Hand-over after the visit to a maker of small machined fittings, who loads its test stations by hand and cannot staff the night shift. They want a six-axis bench arm with a two-jaw air gripper. With their sister plants we expect 400 arms a year.

**Work**
- 2 kg at the tool flange, gripper included, at a reach of 504 mm from the waist axis to the wrist centre.
- Fittings weigh up to 0.4 kg and are gripped across 18 to 23 mm. They are picked off the bench with the tool pointing straight down, 250 to 400 mm from the waist axis.
- The waist turns at least 200° each way. Half a turn, fully stretched and loaded, takes 1 s at most.
- It returns to a taught point within ±0.05 mm.
- If power or air fails, the arm must not sink and the fitting must not drop.

**Fitting in**
- Their bench plates have four M8 threads on a 135 mm square. The space there is 180 mm wide and 220 mm deep, plugs not counted.
- Tools follow ISO 9409-1-31.5-4-M5.
- Their cabinet supplies six 200 V servo outputs with 5 V for the encoders, 24 V and the stop circuit. It also switches the air, which is at 5 to 6 bar.
- No cable or hose may hang outside between bench and gripper; the last machine tore its own off. Later tools need four inputs, four outputs and three air lines at the forearm.
- Two fitters carry it up a stair: 22 kg at most.
- Dry indoor hall, behind a guard, IP30.

**Money**
The arm with gripper, without the cabinet, should cost us no more than 7,000 dollars to make.

# The design

**Where the 504 mm goes**

The worst case for the shoulder is the arm level and stretched. I place the 2 kg load's centre 60 mm beyond the flange, and the flange face 45 mm beyond the wrist centre.

If J2 stood on the waist axis, that load would hang 504 + 105 = 609 mm from it. I put J2 87 mm ahead of J1 and 295 mm up, which brings the lever down to 522 mm. The rest is an upper arm of 212 mm and a forearm of 204 mm set 20 mm off the elbow axis: 87 + 212 + √(204² + 20²) = 504 mm.

I estimate the links at 3.3 kg (upper arm), 1.2 kg (elbow), 1.4 kg (forearm) and 0.3 kg (wrist). About J2 that gives 9.81 × (3.3 × 0.13 + 1.2 × 0.21 + 1.4 × 0.34 + 0.3 × 0.42 + 2 × 0.52) = 23 N m. J3 sees about 8.5 N m in the same way. J5 sees 2 × 9.81 × 0.105 = 2.1 N m, and so does J4 when the wrist is bent sideways.

**Gears and motors**

±0.05 mm at 549 mm is about 19 seconds of arc. A planetary gear with 3 minutes of backlash moves the flange by 0.48 mm, so every axis gets a strain wave unit with its own crossed roller bearing.

A motor in line with the J2 unit would end 23 + 32 + 97 = 152 mm from the middle plane. Laid across the link and driving by belt, it stays under covers that end at 72.5 mm. All six axes are therefore belted, and on J2, J4 and J5 the belt ratio helps the torque.

A 200 W motor gives 0.64 N m at 3,000 rpm. Through 1.5 × 120 and a 0.7 allowance, J2 could have 80 N m; the size 20 gear set limits it to 49 rated and 87 peak, against the 23 needed. J3 has 100 W and 100:1, so 22 N m against 8.5. J4 (33 W) has 5.4 and J5 (30 W) has 4.9, both against 2.1. J6 has 3.1, against 1.0 for a load 50 mm off its axis.

J1 has 80:1, 74 N m at peak and 300°/s. I count about 1.4 kg m² for the stretched, loaded arm and 0.6 for the spinning parts as seen through 80:1. It reaches full speed in 5.24 / (74 / 2.0) = 0.14 s, and half a turn takes 0.60 + 0.14 = 0.74 s.

J2 and J3 are forks: the gear unit holds the far side and a 6807 bearing the near side. That bearing sits on a hollow stub with a 29 mm bore, which is also the cable's way through. It slides inside against a wave spring, so it does not fight the gear unit's bearing.

**Keeping the wrist small**

A J6 motor behind its gear in the wrist would push the flange out by the motor's 66 mm and raise J5's load from 2.1 to 3.4 N m. I leave both wrist motors in the forearm. J6 is driven by a belt, a hollow 8 mm shaft on the J5 axis and two mitre gears. The price is that J6's belt also runs when J5 turns, which the controller must make up for.

Air follows the same corner: a 3 mm pipe through the bevel shaft, a drilled turn in the wrist housing, and a second pipe through J6 to the flange.

**Holding on without air**

A double-acting cylinder lets go when the air fails and needs a second line through the wrist. I use a spring to shut the jaws and air to open them. The spring gives 157 N shut and 194 N open. A 24 mm bore at 5 bar gives 226 N, against 194 for the spring and about 10 for the seal. The hose loses some pressure while air flows, so the last of the opening is slow. Levers of 10.7 and 11.5 mm turn the piston's 4.6 mm into 4.9 mm a jaw, so the gap runs from 16.0 to 25.9 mm. Friction leaves an estimated 53 N a jaw at least.

**Turning further than a stop allows**

A fixed pin cannot stop a joint that travels 480°. On J1 a loose steel dog lies in facing arc grooves in base and shoulder; each lets it slide 121° either way, so the joint stops at 242° each way. J4 uses a dog and a pin. J2 and J3 turn less, and stop with a 12 mm pin against TPU pads. J5 and J6 have only limits that the controller watches.

The harness runs up through a 21 mm sleeve in J1, through both stubs, and through a 12.2 mm sleeve in J4. At J4 its 8.5 mm bundle has 220 mm of free length to take 200° of twist. Hoses of 4 mm would fill that sleeve and leave the bundle no room to twist, so inside the arm they are 2 mm.

**Castings, covers and the 7,000 dollars**

Six servos and six strain wave units take most of the money, so the rest must be cheap to start. A pressure die for each of the four links from shoulder to forearm, at a guessed 40,000 dollars, would add 400 dollars to every arm in the first year. Sand casting with cores gives the hollow shapes without that. The links are A356 with walls of about 5 mm. The upper arm's box, some 80 × 56 mm, has a section modulus near 32,000 mm³, so 87 N m makes about 3 MPa; casting sets the wall, not strength.

The base is grey iron, 8 mm thick. It does not move, iron is half as stiff again as aluminium, and the 22 kg limit has room for it.

Covers are moulded ABS. One moulding serves both cheeks of the shoulder and another both cheeks of the upper arm, which saves two moulds. Their screws go in sideways through the castings' rims. Motor plates, connector box and base plates are laser-cut sheet, and the two wrist motors share one plate design. The small wrist and gripper pieces are milled or turned. Motors, gear units, belts, pulleys, bearings and sockets are bought.

**Building and reaching it again**

The shoulder goes onto the base with its gear unit and is screwed from below; the J1 motor slides in from the rear. Upper arm and elbow each go into their fork, then gear unit, bearing, stop pin and stub. The forearm is screwed on through an opening in its fork, then come wrist, drives and gripper. The harness goes in next and plugs into every motor; then connector plate, bottom plate and covers close the arm. Slots in the motor plates tension the belts. The encoder cells are changed behind the rear box.

**Verdicts**

Power failure and the J2 stop below ask for changes that the model after this text doesn't have yet. They hold up the release.

- 2 kg at 504 mm: met; every axis holds it with less than its rated torque.
- 0.4 kg fittings: at rest met, since 2 × 0.15 × 53 = 16 N holds 4 N. At full speed to be tested; heavier work needs shaped fingers.
- 18 to 23 mm grip: met, 16.0 to 25.9 mm.
- Picking at 250 to 400 mm: met; J3 bends to 125° and 76°, inside its 140°. The controller must end J3 at 135° while J4 turns the forearm's deep cover toward the upper arm.
- Waist: met, 240° each way. Half turn: met by calculation, 0.74 s.
- ±0.05 mm: to be tested.
- Power failure: J2, J3 and J5 have brakes. J4 and J6 have none. Only gear friction holds J4 against 2.1 N m with the wrist bent sideways, and J6 against a load off its axis. That is untested and changes with wear and grease, so the need is missed. Both axes must get motors with a brake, which are 20 to 24 mm longer, and J4's must have its plugs at the side like J5's, since at the tail they would push the elbow cap into the upper arm. The motors' room under the covers, and that for J6's brake cores in the tight J4 bundle, has to be worked out. Air failure: met by the spring, which also holds the fitting when power fails if the cabinet's valve then vents; the buyer has yet to confirm that it does.
- Bench: met, 158 mm wide and 193 mm deep, four holes on 135 mm. Tool face: met, four M5 on a 31.5 mm circle round a 20 mm recess.
- Cabinet and air supply: met; the six motors take 200 V, the encoders 5 V and the brakes 24 V, and 5 bar gives 226 N where opening needs 204. No outside lines: met; wires and hoses run inside the links, and the gripper's air through the wrist's pipes. Forearm connections: met, a 12-pin socket and three air unions.
- Mass: met, about 19.5 kg.
- IP30: met; the rear box decides it. The connector plate stands 8 mm behind its window and overlaps it by only 2.5 mm a side, so a 2.5 mm rod held askew would get past the plate's edge. A 7 mm thick rubber strip stuck inside the box on each side leaves 1 mm there. The shelf under the battery cells runs the window's full width and ends 2 mm from the strips, since the rod would get past a shorter one. Floor and wings of the box reach to 1.2 mm from the foot; if they ended at the base's ledge, 5 mm would stay open. The relief cuts in the box's corners leave 2.3 mm.
- 7,000 dollars: not costed. Before release, all pieces and hours must be added up, with quotes for servos, gear units and castings at 400 arms a year. Sand castings, shared mouldings and laser-cut sheet serve it.

Some weak spots stay open. The J4 bundle works close to its limit in twist and bend. Both must be worked out against the cable and hose makers' limits, with J6's brake cores added; if they don't hold, J4 needs a longer loop or less travel. At full speed the J2 motor's rotor, geared 180:1, may bring as much energy into the stop as arm and load do, which is 2.8 J. The pads take 3 J, so the pin would go through them onto metal. Thicker pads, or a stronger pin and seat, must be worked out from the rotor's inertia and then tested. The gripper rail keeps only 0.95 mm outside its screw counterbores; if the first hardened rails crack there, it must grow to the gripper body's 28 mm, which leaves 2.2 mm. The shoulder may hold a shrinkage void, so the first castings must be cut open, and the feeding of the mould changed if one shows.

design.py (build123d, millimetres) builds the pieces and their assembly, and ends with product, the parts list, where each made piece names the folder of its shop programs. Its other words: bodies: what moves as one, the first standing still; joins: how the copies of a body hold; joints: a tree, each at 0 in the pose drawn; stops: copies that meet at the end of a range; loops: pins that close a linkage; couples: gears, screws, belts and cables; followers: pushed along until they touch; springs: their two ends; order: each copy with the way it comes from, and how far; show: about six seconds of the product at work; stands: false if it is held, hung or bolted down; mounted: what a wall, door or bench holds; pushed: stays until it is moved on; yearly: how many are made in a year; spec: the ratings, loads, sizes and flows of such a product; drives: what moves each axis; tools: tool points with their payload; harnesses: wires and cables with their ends, holds and runs, cut to length. Part 1 of 4:

FILE: design.py
"""Six-axis bench arm, 2 kg at 504 mm, with a two-jaw air gripper.

In each link's own frame x runs along the link and y along its hinges.
The belts of J2, J3 and J5 lie in the far cheeks (+y), that of J6 and the harness in the near ones (-y).
"""

from collections import namedtuple
from functools import cache
from math import acos, asin, atan2, cos, degrees, pi, radians, sin, sqrt, tan

from build123d import *


# Axes
J2_AHEAD, J2_HEIGHT, UPPER_ARM, ELBOW_OFFSET, FOREARM = 87, 295, 212, 20, 204
POSE = {"J1": 21.5, "J2": 41.3, "J3": 69.2, "J4": -13, "J5": 32.6, "J6": -17}
# the cheeks meet at J2 -69 and 163, and the forearm meets the upper arm at J3 144. While J4 turns the deep drive cover
# toward the upper arm, the controller ends J3 at 135
TRAVEL = {"J1": (-240, 240), "J2": (-64, 156), "J3": (-20, 140), "J4": (-200, 200), "J5": (-120, 120), "J6": (-360, 360)}

# Screws and fits
PITCH = {2: 0.4, 2.5: 0.45, 3: 0.5, 4: 0.7, 5: 0.8}
CLEAR = {2: 2.4, 2.5: 2.9, 3: 3.4, 4: 4.5, 5: 5.5}
CAP_HEAD = {2: 3.8, 2.5: 4.5, 3: 5.5, 4: 7, 5: 8.5}
LEAD_IN, SLIP, PRESS, BOND, RUBBER_PRESS = 0.5, 0.04, 0.03, 0.02, 0.6
BEARING_PRESS, BEARING_SLIP, FLOAT, BALL = 0.02, 0.02, 1, 2.5  # second bearings: tight outside, sliding inside against a wave spring
SEAL_DEPTH, SEAL_WIDTH = 0.8, 1.3  # groove for an O-ring of 1 mm cord
# Socket screws are class 12.9; all that go into metal, but not the covers', take medium thread locker

# Castings and covers
WALL, RIM, CHEEK_RIM, EDGE_R, CORED_UNDER, DRAFT = 5, 6, 7, 2, 4, tan(radians(1.2))
CAST_GAP = 2  # between faces that pass each other as cast
LIP_SEAT, LIP_SEAT_DEPTH, LIP_PLAY, LIP_WALL = 4.5, 8.5, 0.3, 1.8
TAB_WALL, TAB_DEPTH, TAB_WIDTH, TAB_SCREW = 3.9, 8, 10, 4.2
HOOK_W, HOOK_T, HOOK_SLIT, HOOK_BARB, HOOK_CATCH, HOOK_PLAY, HOOK_GROOVE = 8, 1.3, 1.5, 0.5, 6, 0.1, (22, 16, 1.2)  # the groove: length, cutter, depth
OBLONG, OBLONG_PAD, OBLONG_SCREWS, OBLONG_T = (24, 8), (27, 10.5), 16, 2

# Base
FOOT, FOOT_T, FOOT_R, FOOT_EDGE, FOOT_HOLES, RELIEF, RELIEF_H, PAD_R = 158, 12.5, 9, 1.5, 135, 82, 6, 3
FOOT_DOWELS = [(-49, -72), (-49, 72)]
BASE_R, BASE_H = 74, 156.5
BASE_BORE, MOUTH_FLAT, DECK_UNDER, DECK_SEAT, DECK_TOP, DECK_BORE = 66, 57, 122, 130, 132, 50
WAIST_BORE, WAIST_FLANGE = 60, 146  # the rims of base and shoulder are widened for the stop dog
LEDGE_X, LEDGE_HALF, LOW_LEDGE, HIGH_LEDGE, LUG_W, LUG_BLEND = -84, 50, (RELIEF_H, 20), (138, 149), 19, 1.5
SIDE_SCREW_X, SIDE_SCREW_Z, SIDE_SCREW_SEAT = 20, 14, 66
BOX_X, BOX_Z, BOX_T, BOX_RELIEF, BOX_CORNER = -112.5, (8, 151), 1.5, 3.1, 3  # a larger relief would let a 2.5 mm rod in at the corners
BOX_PLAN = [(BOX_X, 62), (-81, 62), (-60, 56.5), (-50, 57.8)]  # outer face of each wing
WINDOW_HALF, WINDOW_Z, WINDOW_R, SHELF_HALF = 52, (18.5, 86), 10, 50.5  # leaves 11 mm for fingers round the plugs' 30 mm rings
CLOSING_STRIP, CLOSING_AT, FOOT_GAP = (80, 6, 7), (55.5, 51.5), 1.2  # they keep a 2.5 mm rod out beside the window and behind the foot
PANEL_T, PANEL_HALF, PANEL_Z, PANEL_STAND, BOX_STAND = 3, 54.5, (10.5, 148.5), 16, 8
PANEL_SCREWS = [(y, z) for y in (-36.5, 36.5) for z in (15, 144)]
BOX_SCREWS = [(y, z) for y in (-49, 49) for z in (16, 143)]
SOCKETS = {"Power": (-26, 58), "Signal": (26, 58)}
SOCKET_D, SOCKET_FLANGE, SOCKET_SCREWS, SOCKET_ENDS = 22.2, 28.6, 23, (-7, 11.4)  # MIL-DTL-38999 II, shell 14
UNIONS, UNION_D, UNION_IN, UNION_OUT = [(y, 26) for y in (-1, 14, 29, 44)], 10, 15, 9.5
EARTH_AT, OUTER_EARTH_Z, RING_TERMINAL = (-28, 28), 32, 0.8
BOARD, BOARD_T, BOARD_MIDDLE, BOARD_HOLES, STANDOFF = (54, 94), 1.6, (-7, 111), (47, 86), (4.2, 14)
CELLS, CELL_PEGS, CELL_PEG_D = [(-9.5, -16), (9.5, -16)], [(-6, 2.75), (6, 49.23)], 2.64  # Keystone 2460 holders
CELL_WINDOW = (19.5, (-21, 41))  # half width and ends, on the board
BOTTOM_T, BOTTOM_TAB, BEND_PLAY, CLINCH_HOLE = 2, (52, 16), 0.3, 5.4
BRACKET_SHEET, BRACKET_W, BRACKET_SCREWS, BRACKET_CORNERS = 3, 36, 20, [(-7, 0), (15, 0), (15, 37)]

# Shoulder
RING_Z, RING_EDGE, INDEX_LUG_H, OBLONG_Z = (157, 184), 3.5, 5.5, 168
TURRET_R, TURRET_HALF, ROOF_Z, ROOF_SLOPE = 67, 41, 257.5, 22
BREAST, SHOULDER_SEAT, SHOULDER_FLOOR, SLEEVE_SEAT = 55, 164, 175, 31
BREAST_BEVEL = 44  # from J2; it takes off the edge between breast and drum, so that the upper arm reaches its stop
MOTOR_TUNNEL = (64, 24)  # milled in one holding with the J2 seats, for the motor's whole travel
CHEEK_SLANT, CHEEK_LENGTH, CHEEK_LOW_R, CHEEK_HIGH_R, CHEEK_WAIST = 43, 101.7, 38, 46.5, 200
CHEEK_IN, CHEEK_OUT = 36, 57.5

# Upper arm
HUB_R, ARM_END_R, ARM_WAIST, HUB_Y = 46.5, 47, 546, (-31, 25)
ARM_CHEEK_START, ARM_CORNER_R, ARM_OUT, ARM_GAP = 51.5, 26.5, (-57.5, 69.5), (-36.5, 42)
ARM_ROOT, ARM_ROOT_R, ROOT_FILLET = 92, 38.5, 4
MOTOR_WINDOW = (44, 6.5)

# Hollow stubs of J2 and J3, with bearing 6807 and padded stop pin
STUB_SEAT, STUB_FLANGE, STUB_PILOT, STUB_STEP, STUB_BORE, STUB_PCD, STUB_RECESS = -47, (68, 3), 48, (39, -12), 29, 56, 82
SUPPORT, SUPPORT_Y, SUPPORT_WAY, SUPPORT_BOSS = (35, 47, 7), -31, 44, (88, -21.5)
STOP_R, STOP_D, STOP_HEAD, STOP_PLAY, STOP_MIDDLE = 33, 12, (14, 2), 0.5, {"J2": 180, "J3": 90}
STOP_FLOOR, STOP_LEDGE, STOP_LAYERS = {"J2": -16.5, "J3": -24}, 2.5, {"J2": 2, "J3": 1}
STOP_PAD, STOP_CUSHION = (15, 6), 8  # pads lie on a ledge in each end of the groove, with this much rubber behind the pin
STOP_OVERRUN, STOP_CRUSH = 0.3, 3  # degrees from the end of travel to the pads, and on to the ledge's metal
CLIP_BORES, CLIP_WALL, CLIP_W, CLIP_REACH, BUSH_BORE = {"Clip": 11, "Small clip": 9.5}, 1.5, 8, 12, 8.6

# J1 and J4 turn more than once, so each stops on a dog that slides in an arc groove of that width and depth
Dog = namedtuple("Dog", "r width depth height span")
DOGS, DOG_PLAY, DOG_OVERRUN = {"J1": Dog(66.5, 8, 6, 12, 20), "J4": Dog(25, 4.4, 7, 7, 20)}, 0.2, 2
ROLL_PIN, ROLL_TRACK = (4, 8), 3.5  # the pin that takes the J4 dog along, and the depth of its track

# Origins: a pin (diameter, radius, angle) goes through both links at 0, and at 90 on J5; J4 and J6 have marks
ORIGIN_PINS, ORIGIN_MARK = {"J1": (4, 79, 180), "J2": (4, 38, -25), "J3": (4, 38, -25), "J5": (3, 25, -42.5)}, (2.6, 1)

# Elbow
ELBOW_X, ELBOW_R, ELBOW_BOTTOM, ELBOW_CORNER, ELBOW_NOSE_R, ELBOW_OBLONG = (-59.5, 62), 32.5, -42, 23, 2, 40
ELBOW_CHIN, ELBOW_KEEL, ELBOW_FRONT_WALL, ELBOW_RIB = 56, 150, 10, (14, 5)

# Forearm
NECK_X, NECK_R, COLLAR_X, COLLAR_R, COLLAR_HALF, FORE_BLEND = 68.5, 30.5, 76.5, 34, 31, 1.2
FORE_X, FORE_HALF, FORE_CORNER, FORE_KNEE, FORE_END_R = 80, 34, 6, (128, 200), 28.5
FORE_OUT, FORK_HALF, FORK_X, FORK_BOSS_R, FORK_BOSS_Y = 38, 26, 146, 27, (-25.5, 22.5)
FORE_FLOOR, FORK_WALL, NECK_SEAT, NECK_BORE, NECK_WAY = FORE_OUT - LIP_SEAT_DEPTH, 6.5, 79.5, 20, 35
MOTOR_POST = (9, 18, 23)  # lifts the long J5 motor into the far cover
DRIVE_RAKE = 19  # that cover's rear wall slopes forward by this much more, to clear the upper arm
HAND_SOCKET, HAND_UNIONS = (98, -14), [(98, y) for y in (1, 10.5, 20)]
HAND_THREAD, HAND_BARB = 2.9, 7.5  # a push-in fitting outside and a barb inside share each M5 hole, with thread sealant
HOSE, BARB_BORE = (2, 1.2), 0.9  # thin enough to twist with J4; the ports outside take 4 mm tube

# Wrist
WRIST_R, WRIST_Y, NOSE_D, NOSE_X = 22.5, (-24, 21), 43, 29.5
DRUM_R, DRUM_Y, DRUM_BLEND, DRUM_SWEEP = 18.5, (-15, 16), 10, 200  # the waist between its discs has square corners
WRIST_BEARING, WRIST_BALL, SHAFT_BEARING = (25, 32, 4), 1.6, (8, 16, 5)  # 6705 and 688
CARTRIDGE_ROOM, GEAR_ROOM, CENTRE_BLOCK, WRIST_SCREW_SEAT = (29, 7.5), 23, 6, -1
NOSE_SCREWS, NOSE_SCREW_SEAT, NOSE_THREAD, NOSE_HOLE, NOSE_HEADS, NOSE_NOTCH = (30, 18), 11.5, 5.5, 3.1, 5, -2.5  # they hold the J6 unit from behind
CARTRIDGE_FLANGE, CARTRIDGE_PILOT, CARTRIDGE_PCD = (44, 2), 28, 36
MITRE_MODULE, MITRE_TEETH, MITRE_FACE, MITRE_HUB, MITRE_BACK, MITRE_SCREW = 1, 20, 3.5, 16, 17, 13.8
PIPE_D, PIPE_WALL, PIPE_START, PIPE_WAY, PIPE_CLEAR, PIPE_FLOAT, PIPE_PORT = 3, 0.5, 2.5, 4.2, 3.5, 0.2, 2.2
SWIVEL_BRIDGE, SWIVEL_NOSE, SWIVEL_SEAT, SWIVEL_W, SWIVEL_FOOT, SWIVEL_HEAD = (8.9, 14.7), 8.4, 12, 14, (-47, -40), (8, 2.6)
SWIVEL_WAY, SWIVEL_PASSAGE, SWIVEL_PORT, SWIVEL_CHANNEL, SWIVEL_BARB = 12.5, 1.5, -18, 8, 7
SWIVEL_LEG, SWIVEL_TOE, SWIVEL_SOLE, SWIVEL_DOWELS, DOWEL, DOWEL_GRIP = (11, 16), (20.5, 5.5), 2.1, (-43, 18), (2.5, 8), 3

# Tool flange, ISO 9409-1-31.5-4-M5; lengths count from the wrist centre
FLANGE_Z, FLANGE_D, FLANGE_RECESS, FLANGE_PCD, FLANGE_PIN = (36, 40, 45), 40, (20, 6), 31.5, 5
FLANGE_SPIGOT, FLANGE_DOWEL_R, CLOSE_FIT = (8, 4), 7.5, 0.01  # spigot and dowel are H7/g6 in the J6 hub
ADAPTER_D, ADAPTER_Z, COUPLING_D, COUPLING_Z, COUPLING_GROOVE = 41, 49, 31, 69, (58, 60, 28)
ADAPTER_PILOT, STEM, AIR_FOOT, AIR_BORE, SPOUT, SPOUT_SEAL = 5, (24, 9), 7, 2.5, (5.8, 81.3), 79.2
COUPLING_PCD, COUPLING_PILOT, COUPLING_PIN, COUPLING_HEADS = 16, (10, 2), (3, 20), (7.5, 4.2)

# Gripper, 24 mm bore
GRIP_Z, GRIP_W, GRIP_T, BRACKET_T = (77.5, 126), 42, 28, 8.5
GRIP_BOLT, LEVER_PIVOT, LEVER_SLOT, GRIP_GROOVE_Y, SIDE_MOUNT = (17, 106), (15, 118.5), (109, 8), 9, (9, 111)
GRIP_BORE, BORE_FLOOR, PISTON_T, PISTON_RELIEF, ROD_D, ROD_COLLAR, ROD_NECK = 24, 107.5, 3, (16, 0.3), 11, 14.5, 4
CAP_D, CAP_BACK, CAP_T, CAP_BOSS, BORE_LEAD, CIRCLIP = 25, 2.2, 5, 9, 0.3, (26.2, 1.2)  # circlip DIN 472 25 x 1.2
CIRCLIP_PLAY, CAP_LEAD, CAP_LEAD_ANGLE = 0.1, 0.75, 20  # lead-ins to ISO 3601-2 for the cap's O-ring, which goes in greased
CAP_LEADS_AT = (0, CAP_BACK + CIRCLIP_PLAY)  # at the mouth and behind the circlip's groove; tumbling rounds their edges
PISTON_TRAVEL, LEVER_ARMS, LEVER_TIP, LEVER_T, LEVER_PIN, LEVER_SEAT = (-1.4, 3.2), (10.7, 11.5), 4, 7.8, 3, 2.98
SPRING_WIRE, SPRING_D, SPRING_COILS, SPRING_FREE = 2.3, 23, 4, 41.5  # 8 N/mm: 157 N shut, 194 N open
RAIL, RAIL_SLOT, RAIL_FLOOR, RAIL_SCREWS = (25.5, 73, 9), (13, 4, 10), 2.5, (18.8, 9)
JAW_Y, JAW_SLIDE, JAW_STEP, FINGER_T, JAW_TIP, JAW_HOLES, JAW_PLAY = 13.5, 20, 136.3, 8, 159, (144, 153), 0.04
JAW_FOOT, JAW_SIDE_PLAY = (-11.5, 16.5), 0.08  # its ends within the rail, from the finger's middle


def far(x, y, z=0):
    """A place that looks to the far side."""
    return Pos(x, y, z) * Rot(-90, 0, 0)


def near(x, y, z=0):
    return Pos(x, y, z) * Rot(90, 0, 0)


def front(x, y=0, z=0):
    return Pos(x, y, z) * Rot(0, 90, 0)


def rear(x, y=0, z=0):
    return Pos(x, y, z) * Rot(0, -90, 0)


def below(x=0, y=0, z=0):
    return Pos(x, y, z) * Rot(180, 0, 0)


def up(z):
    return Pos(0, 0, z)


def circle(at, pcd, count, start=0):
    """Places on a bolt circle."""
    return [at * Rot(0, 0, start + 360 * k / count) * Pos(pcd / 2, 0) for k in range(count)]


def grid(at, a, b):
    return [at * Pos(i * a / 2, j * b / 2) for i in (-1, 1) for j in (-1, 1)]


# The links' frames
ORIGIN = Location()
SHOULDER = Rot(0, 0, POSE["J1"])
ARM = SHOULDER * Pos(J2_AHEAD, 0, J2_HEIGHT) * Rot(0, POSE["J2"] - 90, 0)
ELBOW = ARM * Pos(UPPER_ARM, 0, 0) * Rot(0, POSE["J3"], 0)
FORE = ELBOW * up(ELBOW_OFFSET) * Rot(POSE["J4"], 0, 0)
WRIST = FORE * Pos(FOREARM, 0, 0) * Rot(0, POSE["J5"], 0)
TOOL = WRIST * front(0) * Rot(0, 0, POSE["J6"])
CHEEK = Pos(J2_AHEAD, 0, J2_HEIGHT) * Rot(0, -CHEEK_SLANT, 0)  # within the shoulder
BREAST_BEVEL_AT = CHEEK * Rot(0, CHEEK_SLANT / 2, 0) * front(-BREAST_BEVEL)
ROOF = up(ROOF_Z) * Rot(0, -ROOF_SLOPE, 0)  # within the shoulder
PANEL = Plane((LEDGE_X - PANEL_STAND, 0, 0), x_dir=(0, -1, 0), z_dir=(-1, 0, 0)).location

# The reducers' flanges and output bearings, and the J2 motor's round flange, are ordered to suit the links. The wrist's
# gear sets are whole: size 11 is 40 across its rigid spline, size 14 is 50 with a bore of 14, and their cups are 14 to 18 long.
# The wrist's motors are stock 25 frames: 66 to 70 long, and 90 with a brake
# Strain wave units: body_d is the pilot, and gear_d lies behind the flange. z runs from the output face through the unit.
# Bolts are (circle, count, thread)
Reducer = namedtuple("Reducer", "size ratio grams out_d race body_d start flange_d flange gear_d length bolts out_bolts sunk shaft bore")
REDUCERS = {
    "J1": Reducer(20, 80, 1380, 70, 26, 68, 18, 90, (18, 34), 68, 38, (84, 8, 3), (62, 8, 3), False, 32, 24),
    "J2": Reducer(20, 120, 770, 54, 13, 67, 3.5, 80, (20, 26), 66, 32, (74, 8, 3), (34, 6, 5), False, 12, 0),
    "J3": Reducer(17, 100, 590, 48, 12, 60, 3.5, 73, (18, 24), 59, 30, (67, 8, 3), (30, 6, 4), False, 10, 0),
    "J4": Reducer(14, 50, 380, 40, 9, 50, 2.5, 2 * NECK_R, (2.5, 8.5), 50, 30.5, (55, 8, 2.5), (28, 6, 3), True, 20, 14),
    "J5": Reducer(11, 50, 190, 29, 13, 36, 7, 47.5, (14.5, 18), 40, 33.5, (44, 8, 2), (18, 8, 3), False, 6, 0),
    "J6": Reducer(11, 50, 140, 35, 6, 40, 0.5, NOSE_D, (0.5, 6.5), 40, 19, (35, 4, 2.5), (13, 4, 3), False, SHAFT_BEARING[0], PIPE_WAY),
}
NESTED_CUP = (19, 30, 2)  # on J6 the cup reaches into the bearing: its boss, the bearing's bore, and the plate before both
# Servo motors: z runs from the flange along the shaft; the tail holds brake and encoder
Motor = namedtuple("Motor", "watts amps brake grams frame corner length tail pilot pcd screw shaft side_plugs")
MOTORS = {
    "J1": Motor(200, 1.5, False, 900, 60, 80, 68, (52, 18), 50, 70, 4, 14, False),
    "J2": Motor(200, 1.5, True, 1000, 58, 60, 97, (40, 48), 30, 44, 4, 14, False),
    "J3": Motor(100, 0.9, True, 640, 40, 53, 100, (36, 42), 30, 46, 4, 8, False),
    "J4": Motor(33, 0.5, False, 210, 25, 33, 70, (24, 18), 20, 28, 2, 5, False),
    "J5": Motor(30, 0.4, True, 260, 25, 33, 90, (24, 42), 20, 28, 2, 5, True),
    "J6": Motor(30, 0.4, False, 200, 25, 33, 66, (24, 18), 20, 28, 2, 5, True),
}
PLUGS = {"power": ("Micro-Fit 2x2", (7.4, 7.4, 6.5)), "brake": ("JST PA 2", (6.5, 5.8, 5)), "encoder": ("JST GH 7", (10.5, 4.7, 3.5))}  # and pockets
# GT belts: teeth of motor and reducer pulley; stand is from the motor's flange to the belt's middle
Belt = namedtuple("Belt", "pitch teeth width length stand")
BELTS = {
    "J1": Belt(3, (44, 44), 9, 228, 14), "J2": Belt(3, (32, 48), 9, 324, 14), "J3": Belt(3, (32, 32), 9, 336, 14),
    "J4": Belt(2, (32, 48), 6, 160, 9), "J5": Belt(2, (24, 36), 4, 222, 5.5), "J6": Belt(2, (28, 28), 4, 218, 5.5),
}
# Bought GT pulleys, each against a shoulder. The hub (diameter, length) points away from the unit if its length is negative.
# A key (width, length) or else flats take the torque. Two set screws in the hub, a screw of that thread in the
# shaft's end, or retaining compound keep the pulley on
Pulley = namedtuple("Pulley", "hub key held")
PULLEYS = {
    "J1 motor": Pulley((26, 5.5), (5, 14), "set"), "J1 reducer": Pulley((43, 7), (3, 14), "set"),
    "J2 motor": Pulley((26, 5.5), (5, 14), "set"), "J2 reducer": Pulley((22, 2.5), (4, 8), 4),
    "J3 motor": Pulley((20, 5.5), (3, 14), "set"), "J3 reducer": Pulley((20, 9), (3, 14), 4),
    "J4 motor": Pulley((14, -4.5), None, "set"), "J4 reducer": Pulley((28, 5), None, "set"),
    "J5 motor": Pulley((0, 0), None, "bond"), "J5 reducer": Pulley((0, 0), None, 3),
    "J6 motor": Pulley((14, -4.5), None, "set"), "J6 reducer": Pulley((0, 0), None, "bond"),
}
SHAFT_STEP, SHAFT_SLIP, PULLEY_FLANGE, SET_ANGLES, SET_LENGTH = 3, 0.02, 0.8, (0, 90), 4
KEY_DEPTH = {3: 1.8, 4: 2.5, 5: 3}  # DIN 6885
END_WASHERS, END_SCREWS = {3: (3.2, 9, 0.8), 4: (4.3, 16, 1.5)}, {3: 5, 4: 8}
# Motor plates, in the motor's frame, with a corner radius for each end. The slots tension the belt, and over
# their whole travel motor and plate stay 1.5 or more from walls that are left as cast
Plate = namedtuple("Plate", "x half corner t slots screw from_behind")
PLATES = {
    "J1": Plate((-32, 34), 44, (4, 4), 3, [(x, y) for x in (12, 27) for y in (-37, 37)], 4, True),
    "J2": Plate((-28, 60), 24, (16, 16), 3, [(x, y) for x in (37, 51) for y in (-9, 9)], 4, False),
    "J3": Plate((-34, 34), 22, (14, 14), 3, [(x, y) for x in (-27, 27) for y in (-7, 7)], 4, False),
    "J4": Plate((-13, 13), 20, (9, 9), 2, [(0, -16.5), (0, 16.5)], 3, True),
    "J5": Plate((-13, 25), 13, (2, 8), 2, [(19, -3), (19, 5)], 3, False),
}
PLATES["J6"] = PLATES["J5"]
SLOT_TRAVEL, FLAT = 3, 0.5
# Where each drive lies in the link that carries it
CARRIER = {"J1": ORIGIN, "J2": SHOULDER, "J3": ARM, "J4": ELBOW, "J5": FORE, "J6": FORE}
J2_OUT, J3_OUT, J4_OUT, J5_OUT, J6_OUT = HUB_Y[1] - 2, ELBOW_R - 2, NECK_X + 2, 15, FLANGE_Z[0]
REDUCER_AT = {
    "J1": up(DECK_SEAT), "J2": CHEEK * far(0, J2_OUT), "J3": far(UPPER_ARM, J3_OUT),
    "J4": rear(J4_OUT, 0, ELBOW_OFFSET), "J5": far(FOREARM, J5_OUT), "J6": rear(J6_OUT),
}
MOTOR_AT = {
    "J1": Pos(-48, 0, 98), "J2": CHEEK * far(-CHEEK_LENGTH, CHEEK_OUT - LIP_SEAT_DEPTH),
    "J3": far(ARM_ROOT, ARM_OUT[1] - LIP_SEAT_DEPTH), "J4": front(22, 1, -19.65),
    "J5": far(124, FORE_FLOOR + MOTOR_POST[2], 12.5), "J6": near(124, -FORE_FLOOR, -13.5),
}
# The output faces, in the link that each one turns
OUTPUT_AT = {"J1": up(DECK_SEAT), "J2": far(0, J2_OUT), "J3": far(0, J3_OUT), "J4": rear(J4_OUT), "J5": far(0, J5_OUT), "J6": below(z=J6_OUT)}
# Each stub is turned so that its pin stands in the middle of the groove at mid travel
STUB_AT = {
    "J2": near(J2_AHEAD, STUB_SEAT, J2_HEIGHT) * Rot(0, 0, 270 - sum(TRAVEL["J2"]) / 2),
    "J3": near(UPPER_ARM, STUB_SEAT) * Rot(0, 0, 90 - sum(TRAVEL["J3"]) / 2),
}
CLIP_Y = LIP_SEAT_DEPTH - CHEEK_OUT
SHOULDER_CLIP = CHEEK * near(-47, CLIP_Y, CLIP_REACH)
ARM_CLIP = near(138, CLIP_Y, CLIP_REACH)
ELBOW_CLIP = rear(-44, 21, 0) * Rot(0, 0, 45)
BASE_CLIP = below(20, 46, MOTOR_AT["J1"].position.Z + PLATES["J1"].t) * Rot(0, 0, 180)
# Each casting's earth terminal; its lead leaves along x
EARTH_POINTS = {
    "base": rear(LEDGE_X, -14, 13) * Rot(0, 0, -20), "shoulder": CHEEK * near(-52, CLIP_Y, -19) * Rot(0, 0, 180),
    "upper arm": near(151, CLIP_Y, -19) * Rot(0, 0, 180), "elbow": rear(-44, -22, 6) * Rot(0, 0, 180),
    "forearm": far(90, FORE_FLOOR, -22) * Rot(0, 0, -90),
}
OUTER_EARTH = far(0, BASE_R - 2, OUTER_EARTH_Z)
ROLL_PIN_AT = below(DOGS["J4"].r, 0, REDUCERS["J4"].start)
NOSE_MARK, NOSE_SPOT = near((WRIST_R + 1 + NOSE_X) / 2, -NOSE_D / 2), (2, 0.2)
CARTRIDGE_AT = near(FOREARM, -FORE_FLOOR) * Rot(0, 0, 20)
SWIVEL_AT = near(FOREARM, -FORE_FLOOR) * Rot(0, 0, -16)
SWIVEL_SCREWS = [Pos(SWIVEL_DOWELS[0], y) for y in (-4, 4)]
RING_OBLONG = near(0, -BASE_R - 0.3, OBLONG_Z)
TOP_OBLONG = Pos(ELBOW_OBLONG, 0, ELBOW_OFFSET + ELBOW_R + 0.5) * Rot(0, 0, 90)


# ---------------------------------------------------------------- sketches and features

def wrapped(circles, inset=0):
    """The outline drawn anticlockwise round circles (x, y, radius); a negative radius is a hollow."""
    rounds = []
    for x, y, r, *least in circles:
        grow = max(least[0] - (r - inset), 0) if least else 0  # a square rear corner keeps its least radius
        rounds.append((Vector(x + grow, y - grow * (1 if y > 0 else -1)), r - inset + grow))
    ways = [atan2((b - a).Y, (b - a).X) - acos(round((ra - rb) / (b - a).length, 9)) for (a, ra), (b, rb) in zip(rounds, rounds[1:] + rounds[:1])]
    arcs = []
    for (centre, r), start, end in zip(rounds, ways[-1:] + ways, ways):
        turn = (end - start) % (2 * pi) - (2 * pi if r < 0 else 0)
        arcs.append([centre + Vector(cos(start + turn * f), sin(start + turn * f)) * r for f in (0, 0.5, 1)])
    with BuildSketch() as outline:
        with BuildLine():
            for arc, following in zip(arcs, arcs[1:] + arcs[:1]):
                ThreePointArc(*arc)
                if (following[0] - arc[2]).length > 1e-4:
                    Line(arc[2], following[0])
        make_face()
    return outline.sketch


def waist(a, b, radius):
    """The hollow arc that touches circles a and b, to the right of the way from a to b."""
    way = Vector(b[0] - a[0], b[1] - a[1])
    ra, rb = radius + a[2], radius + b[2]
    angle = atan2(way.Y, way.X) - acos((ra**2 + way.length**2 - rb**2) / (2 * ra * way.length))
    return a[0] + ra * cos(angle), a[1] + ra * sin(angle), -radius


def flipped(c):
    return c[0], -c[1], *c[2:]


def touching(arc, radius, x=None, y=None):
    """The circle of that radius, at x or at y, that runs smoothly into the arc."""
    reach = abs(arc[2] - radius)
    if y is None:
        return x, arc[1] + sqrt(reach**2 - (x - arc[0]) ** 2), radius
    return arc[0] - sqrt(reach**2 - (y - arc[1]) ** 2), y, radius


def slab(outline, y0, y1, edge=0, ends=(0, -1), at=ORIGIN):
    """An outline in the link's side view, from y0 to y1, with the edges of those ends rounded."""
    with BuildPart() as body:
        extrude(near(0, y1) * outline, y1 - y0)
        if edge:
            fillet([e for k in ends for e in body.faces().sort_by(Axis.Y)[k].edges()], edge)
    return at * body.part


def block(x, y, z, edge=0, along=None, at=ORIGIN):
    """A box between these limits, with all its edges rounded, or those along one axis."""
    with BuildPart() as body:
        with Locations((min(x), min(y), min(z))):
            Box(abs(x[1] - x[0]), abs(y[1] - y[0]), abs(z[1] - z[0]), align=Align.MIN)
        if edge:
            fillet(body.edges().filter_by(along) if along else body.edges(), edge)
    return at * body.part


def both(half):
    return -half, half


def turned(*profile):
    """A solid of revolution about z from corners (diameter, z); a third number chamfers the corner, or rounds it if negative."""
    with BuildPart() as body:
        with BuildSketch(Plane.XZ) as section:
            Polygon(*[(d / 2, z) for d, z, *_ in profile], align=None)
            for d, z, size in (corner for corner in profile if len(corner) == 3):
                corner = section.vertices().sort_by_distance((d / 2, z, 0))[0]
                chamfer(corner, size) if size > 0 else fillet(corner, -size)
        revolve(axis=Axis.Z)
    return body.part


def disc(d, z0, z1, bore=0):
    return turned((bore, z0), (d, z0), (d, z1), (bore, z1))


def cut(tool, places=(ORIGIN,)):
    add([at * tool for at in places], mode=Mode.SUBTRACT)


def point(d):
    """Height of a 118 degree drill point."""
    return d / 2 / tan(radians(59))


def drilled(places, d, depth):
    """Holes from each place into the work: through, or flat-bottomed."""
    cut(disc(d, -depth, 0), places)


def blind(places, d, depth):
    cut(turned((0, 0), (d, 0), (d, -depth), (0, -depth - point(d))), places)


def tapped(places, d, depth):
    core, deep = d - PITCH[d], depth + 2 * PITCH[d]
    cut(turned((0, 0), (d, 0), (d, -depth), (core, -depth), (core, -deep), (0, -deep - point(core))), places)


def countersunk(places, d, depth):
    """For ISO 10642."""
    head, hole = 2.24 * d, CLEAR[d]
    cut(turned((0, 1), (head, 1), (head, -0.05), (hole, (hole - head) / 2 - 0.05), (hole, -depth), (0, -depth)), places)


def seat(at, d, depth, lead_in=LEAD_IN):
    """A bore with its lead-in."""
    cut(turned((0, 0), (d + 2 * lead_in, 0), (d, -lead_in), (d, -depth), (0, -depth)), [at])


def arc_slot(r, width, middle, sweep):
    with BuildSketch() as slot:
        SlotArc(Edge.make_circle(r, start_angle=middle - sweep / 2, end_angle=middle + sweep / 2), width)
    return slot.sketch


def stop_sweep(joint):
    return TRAVEL[joint][1] - TRAVEL[joint][0] + 2 * STOP_OVERRUN


def stop_pads(joint):
    """The middle of each pad on its ledge, with x toward the pin."""
    behind, ledge = STOP_CUSHION + (STOP_D - STOP_PAD[0]) / 2, near(0, STOP_FLOOR[joint] - STOP_LEDGE)
    return [ledge * Rot(0, 0, STOP_MIDDLE[joint] + way * stop_sweep(joint) / 2) * Pos(STOP_R, way * behind) * Rot(0, 0, -90 * way) for way in both(1)]


def stop_groove(joint):
    """The arc in which the pin runs. Its ends stop the pin's tip before the links can meet."""
    sweep = stop_sweep(joint) + 2 * (STOP_CRUSH - degrees(STOP_PLAY / STOP_R))
    return near(0, STOP_FLOOR[joint]) * arc_slot(STOP_R, STOP_D + 2 * STOP_PLAY, STOP_MIDDLE[joint], sweep)


def dog_travel(joint):
    """Each way. On J1 both links have the same groove; on J4 a pin goes round until it meets the dog."""
    dog, turn = DOGS[joint], TRAVEL[joint][1] + DOG_OVERRUN
    return turn / 2 if joint == "J1" else round(turn - 180 + dog.span / 2 + 2 * degrees(asin(ROLL_PIN[0] / 2 / dog.r)))


def dog_groove(joint):
    dog = DOGS[joint]
    return arc_slot(dog.r, dog.width, 180 * (joint == "J4"), 2 * dog_travel(joint) + dog.span)


def origin_hole(joint, face, turn=0):
    _, r, angle = ORIGIN_PINS[joint]
    return face * Rot(0, 0, angle + turn) * Pos(r, 0)


def flange_bolts(joint, z):
    pcd, count, _ = REDUCERS[joint].bolts
    return circle(REDUCER_AT[joint] * up(z), pcd, count, 180 / count)


def output_bolts(joint, z=0):
    pcd, count, _ = REDUCERS[joint].out_bolts
    return circle(OUTPUT_AT[joint] * up(z), pcd, count, 180 / count)


def nose_screws(x):
    return grid(rear(x), *NOSE_SCREWS)


def turned_over(places):
    return [at * below() for at in places]


def plate_seats(joint):
    """Where the motor plate's screws enter the casting."""
    plate = PLATES[joint]
    return [MOTOR_AT[joint] * (below(x, y, plate.t) if plate.from_behind else Pos(x, y)) for x, y in plate.slots]


def oblong_screws(at):
    return [at * Pos(x, 0) for x in both(OBLONG_SCREWS / 2)]


# ---------------------------------------------------------------- outlines and covers

CHEEK_LOW, CHEEK_HIGH = (-CHEEK_LENGTH, 0, CHEEK_LOW_R), (0, 0, CHEEK_HIGH_R)
CHEEK_SIDE = waist(CHEEK_LOW, CHEEK_HIGH, CHEEK_WAIST)
CHEEK_LINE = [CHEEK_LOW, CHEEK_SIDE, CHEEK_HIGH, flipped(CHEEK_SIDE)]
HUB, ARM_END = (0, 0, HUB_R), (UPPER_ARM, 0, ARM_END_R)
ARM_SIDE = waist(HUB, ARM_END, ARM_WAIST)
ARM_CORNER = touching(ARM_SIDE, ARM_CORNER_R, x=ARM_CHEEK_START + ARM_CORNER_R)
ARM_LINE = [HUB, ARM_SIDE, ARM_END, flipped(ARM_SIDE)]
ARM_CHEEK_LINE = [ARM_CORNER, ARM_SIDE, ARM_END, flipped(ARM_SIDE), flipped(ARM_CORNER)]
BELLY = [(y, ELBOW_BOTTOM + ELBOW_CORNER, ELBOW_CORNER) for y in both(ELBOW_R - ELBOW_CORNER)]
KEEL = (0, BELLY[0][1] + sqrt((ELBOW_KEEL - ELBOW_CORNER) ** 2 - BELLY[0][0] ** 2), ELBOW_KEEL)
ELBOW_LINE = [(0, ELBOW_OFFSET, ELBOW_R), BELLY[0], KEEL, BELLY[1]]
FORE_REAR = (FORE_X + FORE_CORNER, FORE_CORNER - FORE_HALF, FORE_CORNER, 3.5)
FORE_SIDE = (FORE_KNEE[0], FORE_KNEE[1] - FORE_HALF, FORE_KNEE[1])
FORE_LINE = [FORE_REAR, FORE_SIDE, (FOREARM, 0, FORE_END_R), flipped(FORE_SIDE), flipped(FORE_REAR)]
DRIVE_REAR = (FORE_REAR[0] + DRIVE_RAKE, *FORE_REAR[1:])
DRIVE_TOP_LINE = [DRIVE_REAR, *FORE_LINE[1:-1], flipped(DRIVE_REAR)]
ROOF_REAR, ROOF_HALF, ROOF_CORNER_R, ROOF_END, ROOF_END_R = (-9, 0, 63), CHEEK_IN - 1, 13, 29, 16
ROOF_CORNER = touching(ROOF_REAR, ROOF_CORNER_R, y=ROOF_CORNER_R - ROOF_HALF)
ROOF_FRONT = (ROOF_END - ROOF_END_R, ROOF_END_R - ROOF_HALF, ROOF_END_R)
ROOF_LINE = [ROOF_REAR, ROOF_CORNER, ROOF_FRONT, flipped(ROOF_FRONT), flipped(ROOF_CORNER)]

# A cover has a flat flange and a crown with a sloping rim. Its lip sits in the casting; screws through the casting's rim go
# into tabs, and snap hooks hold the edge across from them, so that the face stays plain. Each tab and hook stands on the outline
# nearest to its point. One moulding serves both cheeks of a link, so it has edge tabs and hooks on both edges
Cover = namedtuple("Cover", "line wall flange rise slope edge lip tabs hooks edge_tabs lean top", defaults=((), None, None))
COVERS = {
    "shoulder": Cover(CHEEK_LINE, 2.5, 7.5, 12.5, 6.2, 2.5, 4, [(60, y) for y in both(60)], [(x, y) for y in both(60) for x in (-134, -36)], (-100, -60)),
    "arm": Cover(ARM_CHEEK_LINE, 2.5, 7.5, 12.5, 6.2, 2.5, 4, [(UPPER_ARM + 60, y) for y in both(45)], [(x, y) for y in both(60) for x in (66, 160)], (92, 182)),
    "forearm": Cover(FORE_LINE, 2, 6.5, 6.5, 2, 1.5, 2.5, [(x, 60) for x in (96, 188)], [(x, -60) for x in (96, 188)]),
    # Deep enough for the J5 motor and reducer; its crown leans up and forward, over them
    "drive": Cover(FORE_LINE, 2, 4.4, 24.5, 3.4, 2.5, 2.5, [(x, -60) for x in (96, 186)], [(x, 60) for x in (96, 188)], lean=(1.9, -1.9),
                   top=DRIVE_TOP_LINE),
    "elbow": Cover(ELBOW_LINE, 2.5, 6.5, 7.5, 3, 2, 4, [(0, 70), (-60, 0), (0, -70)], []),
    "roof": Cover(ROOF_LINE, 2, 5, 4.5, 2.5, 1.5, 2.5, [(x, 60) for x in (-50, -35)], [(-46, -60), (60, 0)]),
}
ELBOW_CAP_AT = Plane((ELBOW_X[0], 0, 0), x_dir=(0, -1, 0), z_dir=(-1, 0, 0)).location
# Each cover's seat in its link, and the edge whose tabs take screws there
COVER_AT = {
    "shoulder": [(CHEEK * near(0, -CHEEK_OUT), -1), (CHEEK * far(0, CHEEK_OUT), 1)],
    "arm": [(near(0, ARM_OUT[0]), -1), (far(0, ARM_OUT[1]), 1)],
    "forearm": [(near(0, -FORE_OUT), 0)],
    "drive": [(far(0, FORE_OUT), 0)],
    "elbow": [(ELBOW_CAP_AT, 0)],
    "roof": [(ROOF, 0)],
}


@cache
def on_outline(kind, x, y):
    """Looks outward, with x up toward the crown."""
    on = wrapped(COVERS[kind].line).wire().closest_points((x, y, 0))[0]
    return Plane(on, x_dir=(0, 0, 1), z_dir=Vector(x, y) - on).location


def tab_places(kind, edge=0):
    """At the screws' depth: all tabs, or those that are used with that edge."""
    cover = COVERS[kind]
    points = [*cover.tabs, *[(x, 60 * way) for way in both(1) if way != -edge for x in cover.edge_tabs]]
    return [on_outline(kind, *at) * Pos(-TAB_SCREW, 0) for at in points]


def hook_places(kind):
    """On the wall of the lip's seat."""
    return [on_outline(kind, *at) * up(-LIP_SEAT) for at in COVERS[kind].hooks]


def hook_grooves(kind):
    """The middle of the cutter's way on the seat's floor, with x along the wall."""
    _, cutter, depth = HOOK_GROOVE
    return [at * front(-LIP_SEAT_DEPTH, 0, depth - cutter / 2) * Rot(0, 0, 90) for at in hook_places(kind)]


def cover_screws(kind, depth=0):
    return [at * tab * up(-depth) for at, edge in COVER_AT[kind] for tab in tab_places(kind, edge)]


def tapered(line, low, high, lean=None, top=None):
    """The outline lofted between two (z, inset); lean shifts the upper one, and top gives it an outline of its own."""
    with BuildPart() as body:
        loft([up(low[0]) * wrapped(line, low[1]), Pos(*lean or (0, 0), high[0]) * wrapped(top or line, high[1])], ruled=True)
    return body.part


def lip_seats(kind, proud=0):
    """Cuts the seats of all covers of one kind, their screw holes and the grooves for their hooks in the casting being built."""
    seats = [at for at, _ in COVER_AT[kind]]
    cut(slab(wrapped(COVERS[kind].line, LIP_SEAT), 0, LIP_SEAT_DEPTH, at=Rot(-90, 0, 0)), seats)
    countersunk(cover_screws(kind, -proud), 3, LIP_SEAT + proud + 0.5)
    for groove_at in hook_grooves(kind):
        cut(hook_groove(), [at * groove_at for at in seats])


def hook_groove():
    with BuildPart() as groove:
        with BuildSketch():
            SlotOverall(*HOOK_GROOVE[:2])
        extrude(amount=LIP_SEAT_DEPTH - HOOK_CATCH)
    return groove.part


def hook(width):
    """A lead-in of 27 degrees and a square catch: about 20 N on, at 2.4% of strain at most. Unscrewed, the cover is
    pushed aside through its lip's play and tilted off"""
    face, back, catch = -LIP_PLAY, -LIP_PLAY - HOOK_T, -HOOK_CATCH - HOOK_PLAY
    with BuildPart() as arm:
        with BuildSketch(Plane.XZ):
            Polygon((0, back), (0, face), (catch, face), (catch, HOOK_BARB), (catch - 0.3, HOOK_BARB),
                    (-TAB_DEPTH, face), (-TAB_DEPTH, back + 0.1), align=None)
        extrude(amount=width / 2, both=True)
    return arm.part


def wedge(width, taper):
    """Hangs from the flange and gives the sides of a tab, hook or slit their draft."""
    with BuildPart() as body:
        with BuildSketch(Plane.YZ):
            Rectangle(width, 24)
        extrude(amount=-TAB_DEPTH, taper=taper)
    return body.part


def cover_crown(kind):
    c = COVERS[kind]
    with BuildPart() as crown:
        add(tapered(c.line, (c.wall, c.flange), (c.wall + c.rise, c.flange + c.slope), c.lean, c.top))
        fillet(crown.faces().sort_by(Axis.Z)[-1].edges(), c.edge)
        add(tapered(c.line, (0, 0), (c.wall, c.wall * DRAFT)))
    return crown.part


def cover_lip(kind, depth, thick):
    line, root = COVERS[kind].line, LIP_SEAT + LIP_PLAY
    with BuildPart() as lip:
        add(tapered(line, (-depth, root + depth * DRAFT / 2), (0, root)))
        cut(tapered(line, (-depth, root + thick - depth * DRAFT / 2), (0, root + thick)))
    return lip.part


def cover_room(kind):
    c, lip, tab = COVERS[kind], LIP_SEAT + LIP_PLAY + LIP_WALL + 0.1, LIP_SEAT + LIP_PLAY + TAB_WALL + 0.1
    inner = max(c.flange + c.wall * 0.65, tab)
    with BuildPart() as room:
        if c.lean:  # the wall stands over the lip, and each tab runs up it as a rib
            add(tapered(c.line, (0, c.flange + c.wall * 0.65), (c.rise, c.flange + c.slope + c.wall * 0.8), c.lean, c.top))
            add(tapered(c.line, (0, lip), (c.rise, lip + c.rise * DRAFT)), mode=Mode.INTERSECT)
            for at in tab_places(kind):
                with BuildSketch(Plane(at * front(TAB_SCREW))):
                    RectangleRounded(2 * tab, TAB_WIDTH + 0.6, 0.2)
                extrude(amount=c.rise, taper=-0.6, mode=Mode.SUBTRACT)
        else:
            add(tapered(c.line, (0, inner), (c.rise, max(c.flange + c.slope + c.wall * 0.65, inner + 1))))
    return room.part


@cache
def cover_moulding(kind):
    c = COVERS[kind]
    with BuildPart() as lip:
        add(cover_lip(kind, c.lip, LIP_WALL))
        for at in hook_places(kind):
            cut(wedge(HOOK_W + 2 * HOOK_SLIT, -3), [at])
            with BuildPart():
                add(at * hook(HOOK_W + 1))
                add(at * wedge(HOOK_W, 1), mode=Mode.INTERSECT)
                extrude(wrapped(c.line, LIP_SEAT - HOOK_BARB - 0.05), -LIP_SEAT_DEPTH, mode=Mode.INTERSECT)
    with BuildPart() as cover:
        add(cover_lip(kind, TAB_DEPTH, TAB_WALL))
        add(Compound([at * Pos(TAB_SCREW, 0) * wedge(TAB_WIDTH, 3) for at in tab_places(kind)]), mode=Mode.INTERSECT)
        add(lip.part)
        add(cover_crown(kind))
        cut(cover_room(kind))
    return cover.part


def make_cover(kind):
    with BuildPart() as cover:
        add(cover_moulding(kind))
        drilled(tab_places(kind), 4, LIP_SEAT + TAB_WALL + 1)  # for M3 heat-set inserts
    return cover.part


# ---------------------------------------------------------------- castings
# Each has an outside and a room, which take the machining stock; the piece is what is left after machining.

def cored(x, far_d, near_d):
    """The bores in a fork's two cheeks, as cast."""
    return [side(x, 0) * disc(d - CORED_UNDER, 10, 60) for side, d in ((far, far_d), (near, near_d))]


def mouth(inset=0):
    """The opening under the base: round, with two flats for the bottom plate's tabs."""
    with BuildSketch() as outline:
        Circle(BASE_BORE - 1 - inset)
        Rectangle(2 * BASE_BORE, 2 * (MOUTH_FLAT - inset), mode=Mode.INTERSECT)
        fillet(outline.vertices().filter_by(lambda v: abs(v.Y) > 1), 8)
    return outline.sketch


def side_screws():
    return [side(x, way * SIDE_SCREW_SEAT, SIDE_SCREW_Z) for side, way in ((near, -1), (far, 1)) for x in both(SIDE_SCREW_X)]


def lugged_rim(z0, z1):
    """The waist's outline with the lug for the origin pin blended into it."""
    with BuildPart() as rim:
        with BuildSketch(Plane.XY.offset(z0)) as plan:
            Circle(BASE_R)
            Rectangle(-LEDGE_X, LUG_W, align=(Align.MAX, Align.CENTER))
            fillet(plan.vertices().filter_by(lambda v: v.X < 0), LUG_BLEND)
        extrude(amount=z1 - z0)
    return rim.part


def base_outside(stock=0):
    pad = (RELIEF / 2, FOOT / 2 + 0.1)
    with BuildPart() as pads:
        add(block(both(FOOT), both(FOOT), (RELIEF_H, FOOT_T)))
        with PolarLocations(0, 4):
            add(block(pad, pad, (-stock, RELIEF_H), PAD_R, Axis.Z))
        fillet([edge for wire in pads.faces().filter_by(Axis.Z).sort_by(Axis.Z)[-2].inner_wires() for edge in wire.edges()], EDGE_R)
    with BuildPart() as base:
        add(block(both(FOOT / 2), both(FOOT / 2), (-stock, FOOT_T), FOOT_R, Axis.Z))
        chamfer(base.faces().sort_by(Axis.Z)[-1].edges(), FOOT_EDGE)
        add(pads.part, mode=Mode.INTERSECT)
        add(disc(2 * BASE_R, RELIEF_H, HIGH_LEDGE[1]))
        for heights in (LOW_LEDGE, HIGH_LEDGE):
            add(block((LEDGE_X - stock, 0), both(LEDGE_HALF), heights))
        add(lugged_rim(HIGH_LEDGE[1], BASE_H + stock))
    return base.part

def base_room(stock=0):
    plate_z = plate_seats("J1")[0].position.Z
    with BuildPart() as room:
        add(turned((0, LOW_LEDGE[1]), (2 * BASE_BORE, LOW_LEDGE[1]), (2 * BASE_BORE, DECK_UNDER + 2, -3), (0, DECK_UNDER + 2)))
        add(turned((0, DECK_TOP), (2 * BASE_BORE, DECK_TOP, -3), (2 * BASE_BORE, WAIST_FLANGE, -3), (2 * WAIST_BORE, WAIST_FLANGE),
                   (2 * WAIST_BORE, BASE_H + 5), (0, BASE_H + 5)))
        extrude(up(-5) * mouth(stock), LOW_LEDGE[1] + 5)
        add(block((LEDGE_X - 5, -30), both(LEDGE_HALF - 0.5), (LOW_LEDGE[1], DECK_UNDER - 2), 6, Axis.X))  # window for motor and wires
        cut(disc(REDUCERS["J1"].out_d, DECK_UNDER - stock, DECK_TOP))
        cut(disc(12, plate_z - DECK_TOP, stock), [*plate_seats("J1"), BASE_CLIP])
        add(disc(DECK_BORE - 2 * stock, DECK_UNDER - 5, DECK_TOP + 5))
    return room.part


def make_base():
    with BuildPart() as base:
        add(base_outside())
        cut(base_room())
        seat(up(DECK_TOP), REDUCERS["J1"].out_d, DECK_TOP - DECK_SEAT)
        drilled(output_bolts("J1"), CLEAR[3], DECK_SEAT - DECK_UNDER)
        tapped(plate_seats("J1"), 4, 10)
        drilled(grid(below(), FOOT_HOLES, FOOT_HOLES), 9, FOOT_T)  # M8 on a 135 square
        drilled([below(x, y) for x, y in FOOT_DOWELS], 6, FOOT_T)
        tapped([rear(LEDGE_X, y, z) for y, z in PANEL_SCREWS], 4, 8.2)
        drilled(turned_over(side_screws()), 9.5, FOOT / 2 - SIDE_SCREW_SEAT)
        drilled(side_screws(), CLEAR[4], SIDE_SCREW_SEAT - MOUTH_FLAT)
        blind([origin_hole("J1", up(BASE_H))], ORIGIN_PINS["J1"][0], 6)
        extrude(up(BASE_H) * dog_groove("J1"), -DOGS["J1"].depth, mode=Mode.SUBTRACT)
        tapped([BASE_CLIP, EARTH_POINTS["base"]], 3, 7.5)
        drilled([OUTER_EARTH * up(3)], 12, 3)
        drilled([OUTER_EARTH], 4, BASE_R - BASE_BORE)
    return base.part


def turret(inset, roof, floor):
    """The shoulder's middle: a flat-sided drum under a sloping roof."""
    with BuildPart() as body:
        with BuildSketch(Plane.XY.offset(floor)) as plan:
            Circle(TURRET_R - inset)
            Rectangle(3 * TURRET_R, 2 * (TURRET_HALF - inset), mode=Mode.INTERSECT)
            fillet(plan.vertices().filter_by(lambda v: abs(v.Y) > 1), 6)
        extrude(amount=J2_HEIGHT - floor)
        if not inset:  # the cheeks blend into its sides
            foot = TURRET_HALF - CHEEK_OUT
            blend = turned((0, foot), (2 * (CHEEK_LOW_R + EDGE_R), foot), (2 * CHEEK_LOW_R - 2, foot + EDGE_R + 1), (0, foot + EDGE_R + 1))
            add([at * Pos(-CHEEK_LENGTH, 0) * blend for at, _ in COVER_AT["shoulder"]])
        split(bisect_by=Plane(ROOF * up(roof)), keep=Keep.BOTTOM)
        split(bisect_by=Plane(CHEEK * front(-BREAST - inset)), keep=Keep.BOTTOM)
        split(bisect_by=Plane(BREAST_BEVEL_AT * up(-inset)), keep=Keep.BOTTOM)
    return body.part


def shoulder_cheek(stock):
    depth = CHEEK_OUT - CHEEK_IN
    with BuildPart() as cheek:
        add(tapered(CHEEK_LINE, (-depth, -depth * DRAFT), (stock, stock * DRAFT)))
        fillet(cheek.faces().sort_by(Axis.Z)[0].edges(), EDGE_R)
    return cheek.part


def shoulder_outside(stock=0):
    low, high = RING_Z
    with BuildPart() as ramp:  # the far cheek thickens toward the hub
        add(far(0, 0) * turned((0, HUB_Y[1] + CAST_GAP), (2 * HUB_R - 2, HUB_Y[1] + CAST_GAP, -1), (2 * HUB_R - 2, 31), (136, CHEEK_IN + 1), (0, CHEEK_IN + 1)))
        add(slab(wrapped(CHEEK_LINE, 0.6), 0, CHEEK_OUT), mode=Mode.INTERSECT)
    with BuildPart() as lug:
        top = low + INDEX_LUG_H
        add(lugged_rim(low - stock, top + 2 * LUG_BLEND))
        add(turned((0, low - stock), (1 - 2 * LEDGE_X, low - stock), (1 - 2 * LEDGE_X, top, -LUG_BLEND), (2 * BASE_R - 0.4, top, -LUG_BLEND),
                   (2 * BASE_R - 0.4, high), (0, high)), mode=Mode.INTERSECT)
    with BuildPart() as shoulder:
        add(turned((0, low - stock), (2 * BASE_R, low - stock), (2 * BASE_R, high - 0.4, -RING_EDGE), (2 * CHEEK_IN, high + 1), (0, high + 1)))
        add(lug.part)
        add(turret(0, 0, high - 4))
        extrude(ROOF * up(stock) * wrapped(ROOF_LINE), -stock - 1)
        add([at * shoulder_cheek(stock) for at, _ in COVER_AT["shoulder"]])
        add(CHEEK * ramp.part)
        add(CHEEK * far(0, 0) * disc(SUPPORT_BOSS[0], -CHEEK_IN, HUB_Y[0] - CAST_GAP))
        with BuildSketch(Plane(RING_OBLONG)):
            SlotOverall(*OBLONG_PAD)
        extrude(amount=-4)
    return shoulder.part


def shoulder_room(stock=0):
    j2, floor = REDUCERS["J2"], CHEEK_IN + WALL
    with BuildPart() as way:  # from cheek to cheek, for motor and harness; it stays within breast, drum and roof
        add(slab(wrapped(CHEEK_LINE, CHEEK_RIM), *both(floor + 4), at=CHEEK))
        add(disc(2 * (TURRET_R - RIM), SHOULDER_FLOOR, J2_HEIGHT), mode=Mode.INTERSECT)
        split(bisect_by=Plane(CHEEK * front(-BREAST - WALL - 0.5)), keep=Keep.BOTTOM)
        split(bisect_by=Plane(BREAST_BEVEL_AT * up(-WALL - 0.5)), keep=Keep.BOTTOM)
        split(bisect_by=Plane(ROOF * up(-WALL)), keep=Keep.BOTTOM)
        add(CHEEK * far(-CHEEK_LENGTH, 0) * disc(MOTOR_TUNNEL[0] - 2.5, *both(floor + 4)))
    with BuildPart() as cheeks:
        add(slab(wrapped(CHEEK_LINE, CHEEK_RIM), floor, CHEEK_OUT + 5, EDGE_R, [0]))
        add(slab(wrapped(CHEEK_LINE, CHEEK_RIM), -CHEEK_OUT - 5, -floor, EDGE_R, [-1]))
        cut(far(0, 0) * disc(j2.flange_d + 1, CHEEK_IN, J2_OUT + j2.flange[0] + stock))
        cut(far(0, 0) * disc(SUPPORT_BOSS[0], CLIP_Y, -CHEEK_IN))
        add(cored(0, j2.body_d, STUB_PILOT))
    with BuildPart() as room:
        add(turret(WALL + 0.5, -LIP_SEAT_DEPTH, SHOULDER_FLOOR))
        add(way.part)
        add(CHEEK * cheeks.part)
        cut(block((31.5 - CHEEK_LENGTH, 57 - CHEEK_LENGTH), (CHEEK_IN + 1, CHEEK_OUT - LIP_SEAT_DEPTH + stock), both(16), 4, Axis.Y), [CHEEK])  # motor pad
        cut(disc(10, -10, stock), [SHOULDER_CLIP, EARTH_POINTS["shoulder"]])
        cut(block((ROOF_END - RIM - 1, ROOF_END + RIM), both(12), (-LIP_SEAT_DEPTH, 0)), [ROOF])  # for the roof's front hook
        extrude(ROOF * up(-LIP_SEAT_DEPTH - 1) * wrapped(ROOF_LINE, RIM + 0.5), LIP_SEAT_DEPTH + 5)
    return room.part


def shoulder_skirt(stock=0):
    """The hollow under the ring, round the pad for the J1 unit."""
    pad = REDUCERS["J1"].flange_d + 6
    with BuildPart() as room:
        add(turned((pad, SHOULDER_SEAT), (2 * WAIST_BORE, SHOULDER_SEAT), (2 * WAIST_BORE, RING_Z[1] - RIM, -3), (pad, RING_Z[1] - RIM, -3)))
        cut(block(both(BASE_R), both(TURRET_HALF + 1), RING_Z))
        add(disc(2 * WAIST_BORE, RING_Z[0] - 5, SHOULDER_SEAT + 4))
        cut(disc(pad, SHOULDER_SEAT - stock, SHOULDER_FLOOR, REDUCERS["J1"].body_d - CORED_UNDER))
    return room.part


def stub_seat(joint, depth):
    """Pilot bore, threads, the stop pin's seat and the origin pin's hole, in a near cheek."""
    at, pin = STUB_AT[joint], [STUB_AT[joint] * Pos(STOP_R, 0)]
    cut(disc(STUB_RECESS, 0, STUB_SEAT - CLIP_Y), [at])
    seat(at, STUB_PILOT, depth)
    tapped(circle(at, STUB_PCD, 4, 45), 3, 8)
    drilled(pin, STOP_D, depth)
    drilled(pin, *STOP_HEAD)
    drilled([origin_hole(joint, at, sum(TRAVEL[joint]) / 2 - STOP_MIDDLE[joint])], ORIGIN_PINS[joint][0], depth)


def reducer_seat(joint, depth):
    """Pilot bore and threads in a far cheek."""
    unit = REDUCERS[joint]
    seat(REDUCER_AT[joint] * up(unit.flange[0]), unit.body_d, depth)
    tapped(flange_bolts(joint, unit.flange[0]), unit.bolts[2], 7 if unit.bolts[2] == 3 else 5.2)


def make_shoulder():
    j1, j2 = REDUCERS["J1"], REDUCERS["J2"]
    with BuildPart() as shoulder:
        add(shoulder_outside())
        cut(shoulder_room())
        cut(shoulder_skirt())
        lip_seats("shoulder")
        lip_seats("roof", TURRET_HALF - ROOF_HALF)
        seat(below(z=SHOULDER_SEAT), j1.body_d, j1.length - j1.flange[1] + 2)
        drilled([up(SHOULDER_FLOOR)], SLEEVE_SEAT, SHOULDER_FLOOR - SHOULDER_SEAT)
        extrude(up(RING_Z[0]) * dog_groove("J1"), DOGS["J1"].depth, mode=Mode.SUBTRACT)
        drilled([origin_hole("J1", below(z=RING_Z[0]))], ORIGIN_PINS["J1"][0], INDEX_LUG_H)
        tapped(turned_over(flange_bolts("J1", j1.flange[1])), 3, 7)
        cut(disc(j2.flange_d + 2, j2.flange[0], j2.length), [REDUCER_AT["J2"]])
        reducer_seat("J2", j2.flange[0])
        stub_seat("J2", HUB_Y[0] - STUB_SEAT)
        drilled([MOTOR_AT["J2"]], *MOTOR_TUNNEL)
        tapped(plate_seats("J2"), 4, 7.5)
        tapped([SHOULDER_CLIP, EARTH_POINTS["shoulder"]], 3, 7.5)
        tapped(oblong_screws(RING_OBLONG), 2, 3.8)
    return shoulder.part


def arm_spool(inset, y0, y1):
    """All that lies behind the fork's round root, between y0 and y1."""
    with BuildPart() as spool:
        add(far(ARM_ROOT, 0) * disc(2 * (ARM_ROOT_R - inset), y0, y1))
        add(block((-2 * HUB_R, ARM_ROOT), (y0, y1), both(2 * HUB_R)))
    return spool.part


def arm_outside(stock=0):
    root, (y0, y1) = 2 * ARM_ROOT_R, ARM_GAP
    with BuildPart() as bridge:
        flare = root + 2 * ROOT_FILLET + 1
        add(far(ARM_ROOT, 0) * turned((0, y0 - 3), (flare + 12, y0 - 3), (flare, y0), (root, y0, -ROOT_FILLET), (root, y1, -ROOT_FILLET), (flare, y1),
                (flare + 12, y1 + 3), (0, y1 + 3)))
        add(block((0, ARM_ROOT), (y0 - 3, y1 + 3), both(HUB_R)))
        add(slab(wrapped(ARM_CHEEK_LINE), *ARM_OUT), mode=Mode.INTERSECT)
    with BuildPart() as blends:  # where the cheeks rise from the middle body
        add(block((0, 2 * UPPER_ARM), HUB_Y, both(2 * HUB_R)))
        add(slab(wrapped(ARM_CHEEK_LINE, 0.1), *ARM_OUT))
        fillet([edge for face in blends.faces().filter_by(Axis.Y) for wire in face.inner_wires() for edge in wire.edges()], EDGE_R)
        add(slab(wrapped(ARM_LINE, EDGE_R + 0.2), *ARM_OUT), mode=Mode.INTERSECT)
    with BuildPart() as arm:
        add(slab(wrapped(ARM_LINE), *HUB_Y, EDGE_R))
        add(blends.part)
        split(bisect_by=Plane.YZ.offset(ARM_ROOT), keep=Keep.BOTTOM)
        add(bridge.part)
        add(slab(wrapped(ARM_CHEEK_LINE), ARM_OUT[0] - stock, y0, EDGE_R, [-1]))
        add(slab(wrapped(ARM_CHEEK_LINE), y1, ARM_OUT[1] + stock, EDGE_R, [0]))
        boss, face = 2 * ARM_END_R - 1, -ELBOW_R - CAST_GAP
        add(far(UPPER_ARM, 0) * turned((0, y0 - 3), (boss, y0 - 3), (boss, face, -1.5), (0, face)))
        add(far(UPPER_ARM, 0) * disc(REDUCERS["J3"].flange_d + 4, ELBOW_R + CAST_GAP, y1))
    return arm.part
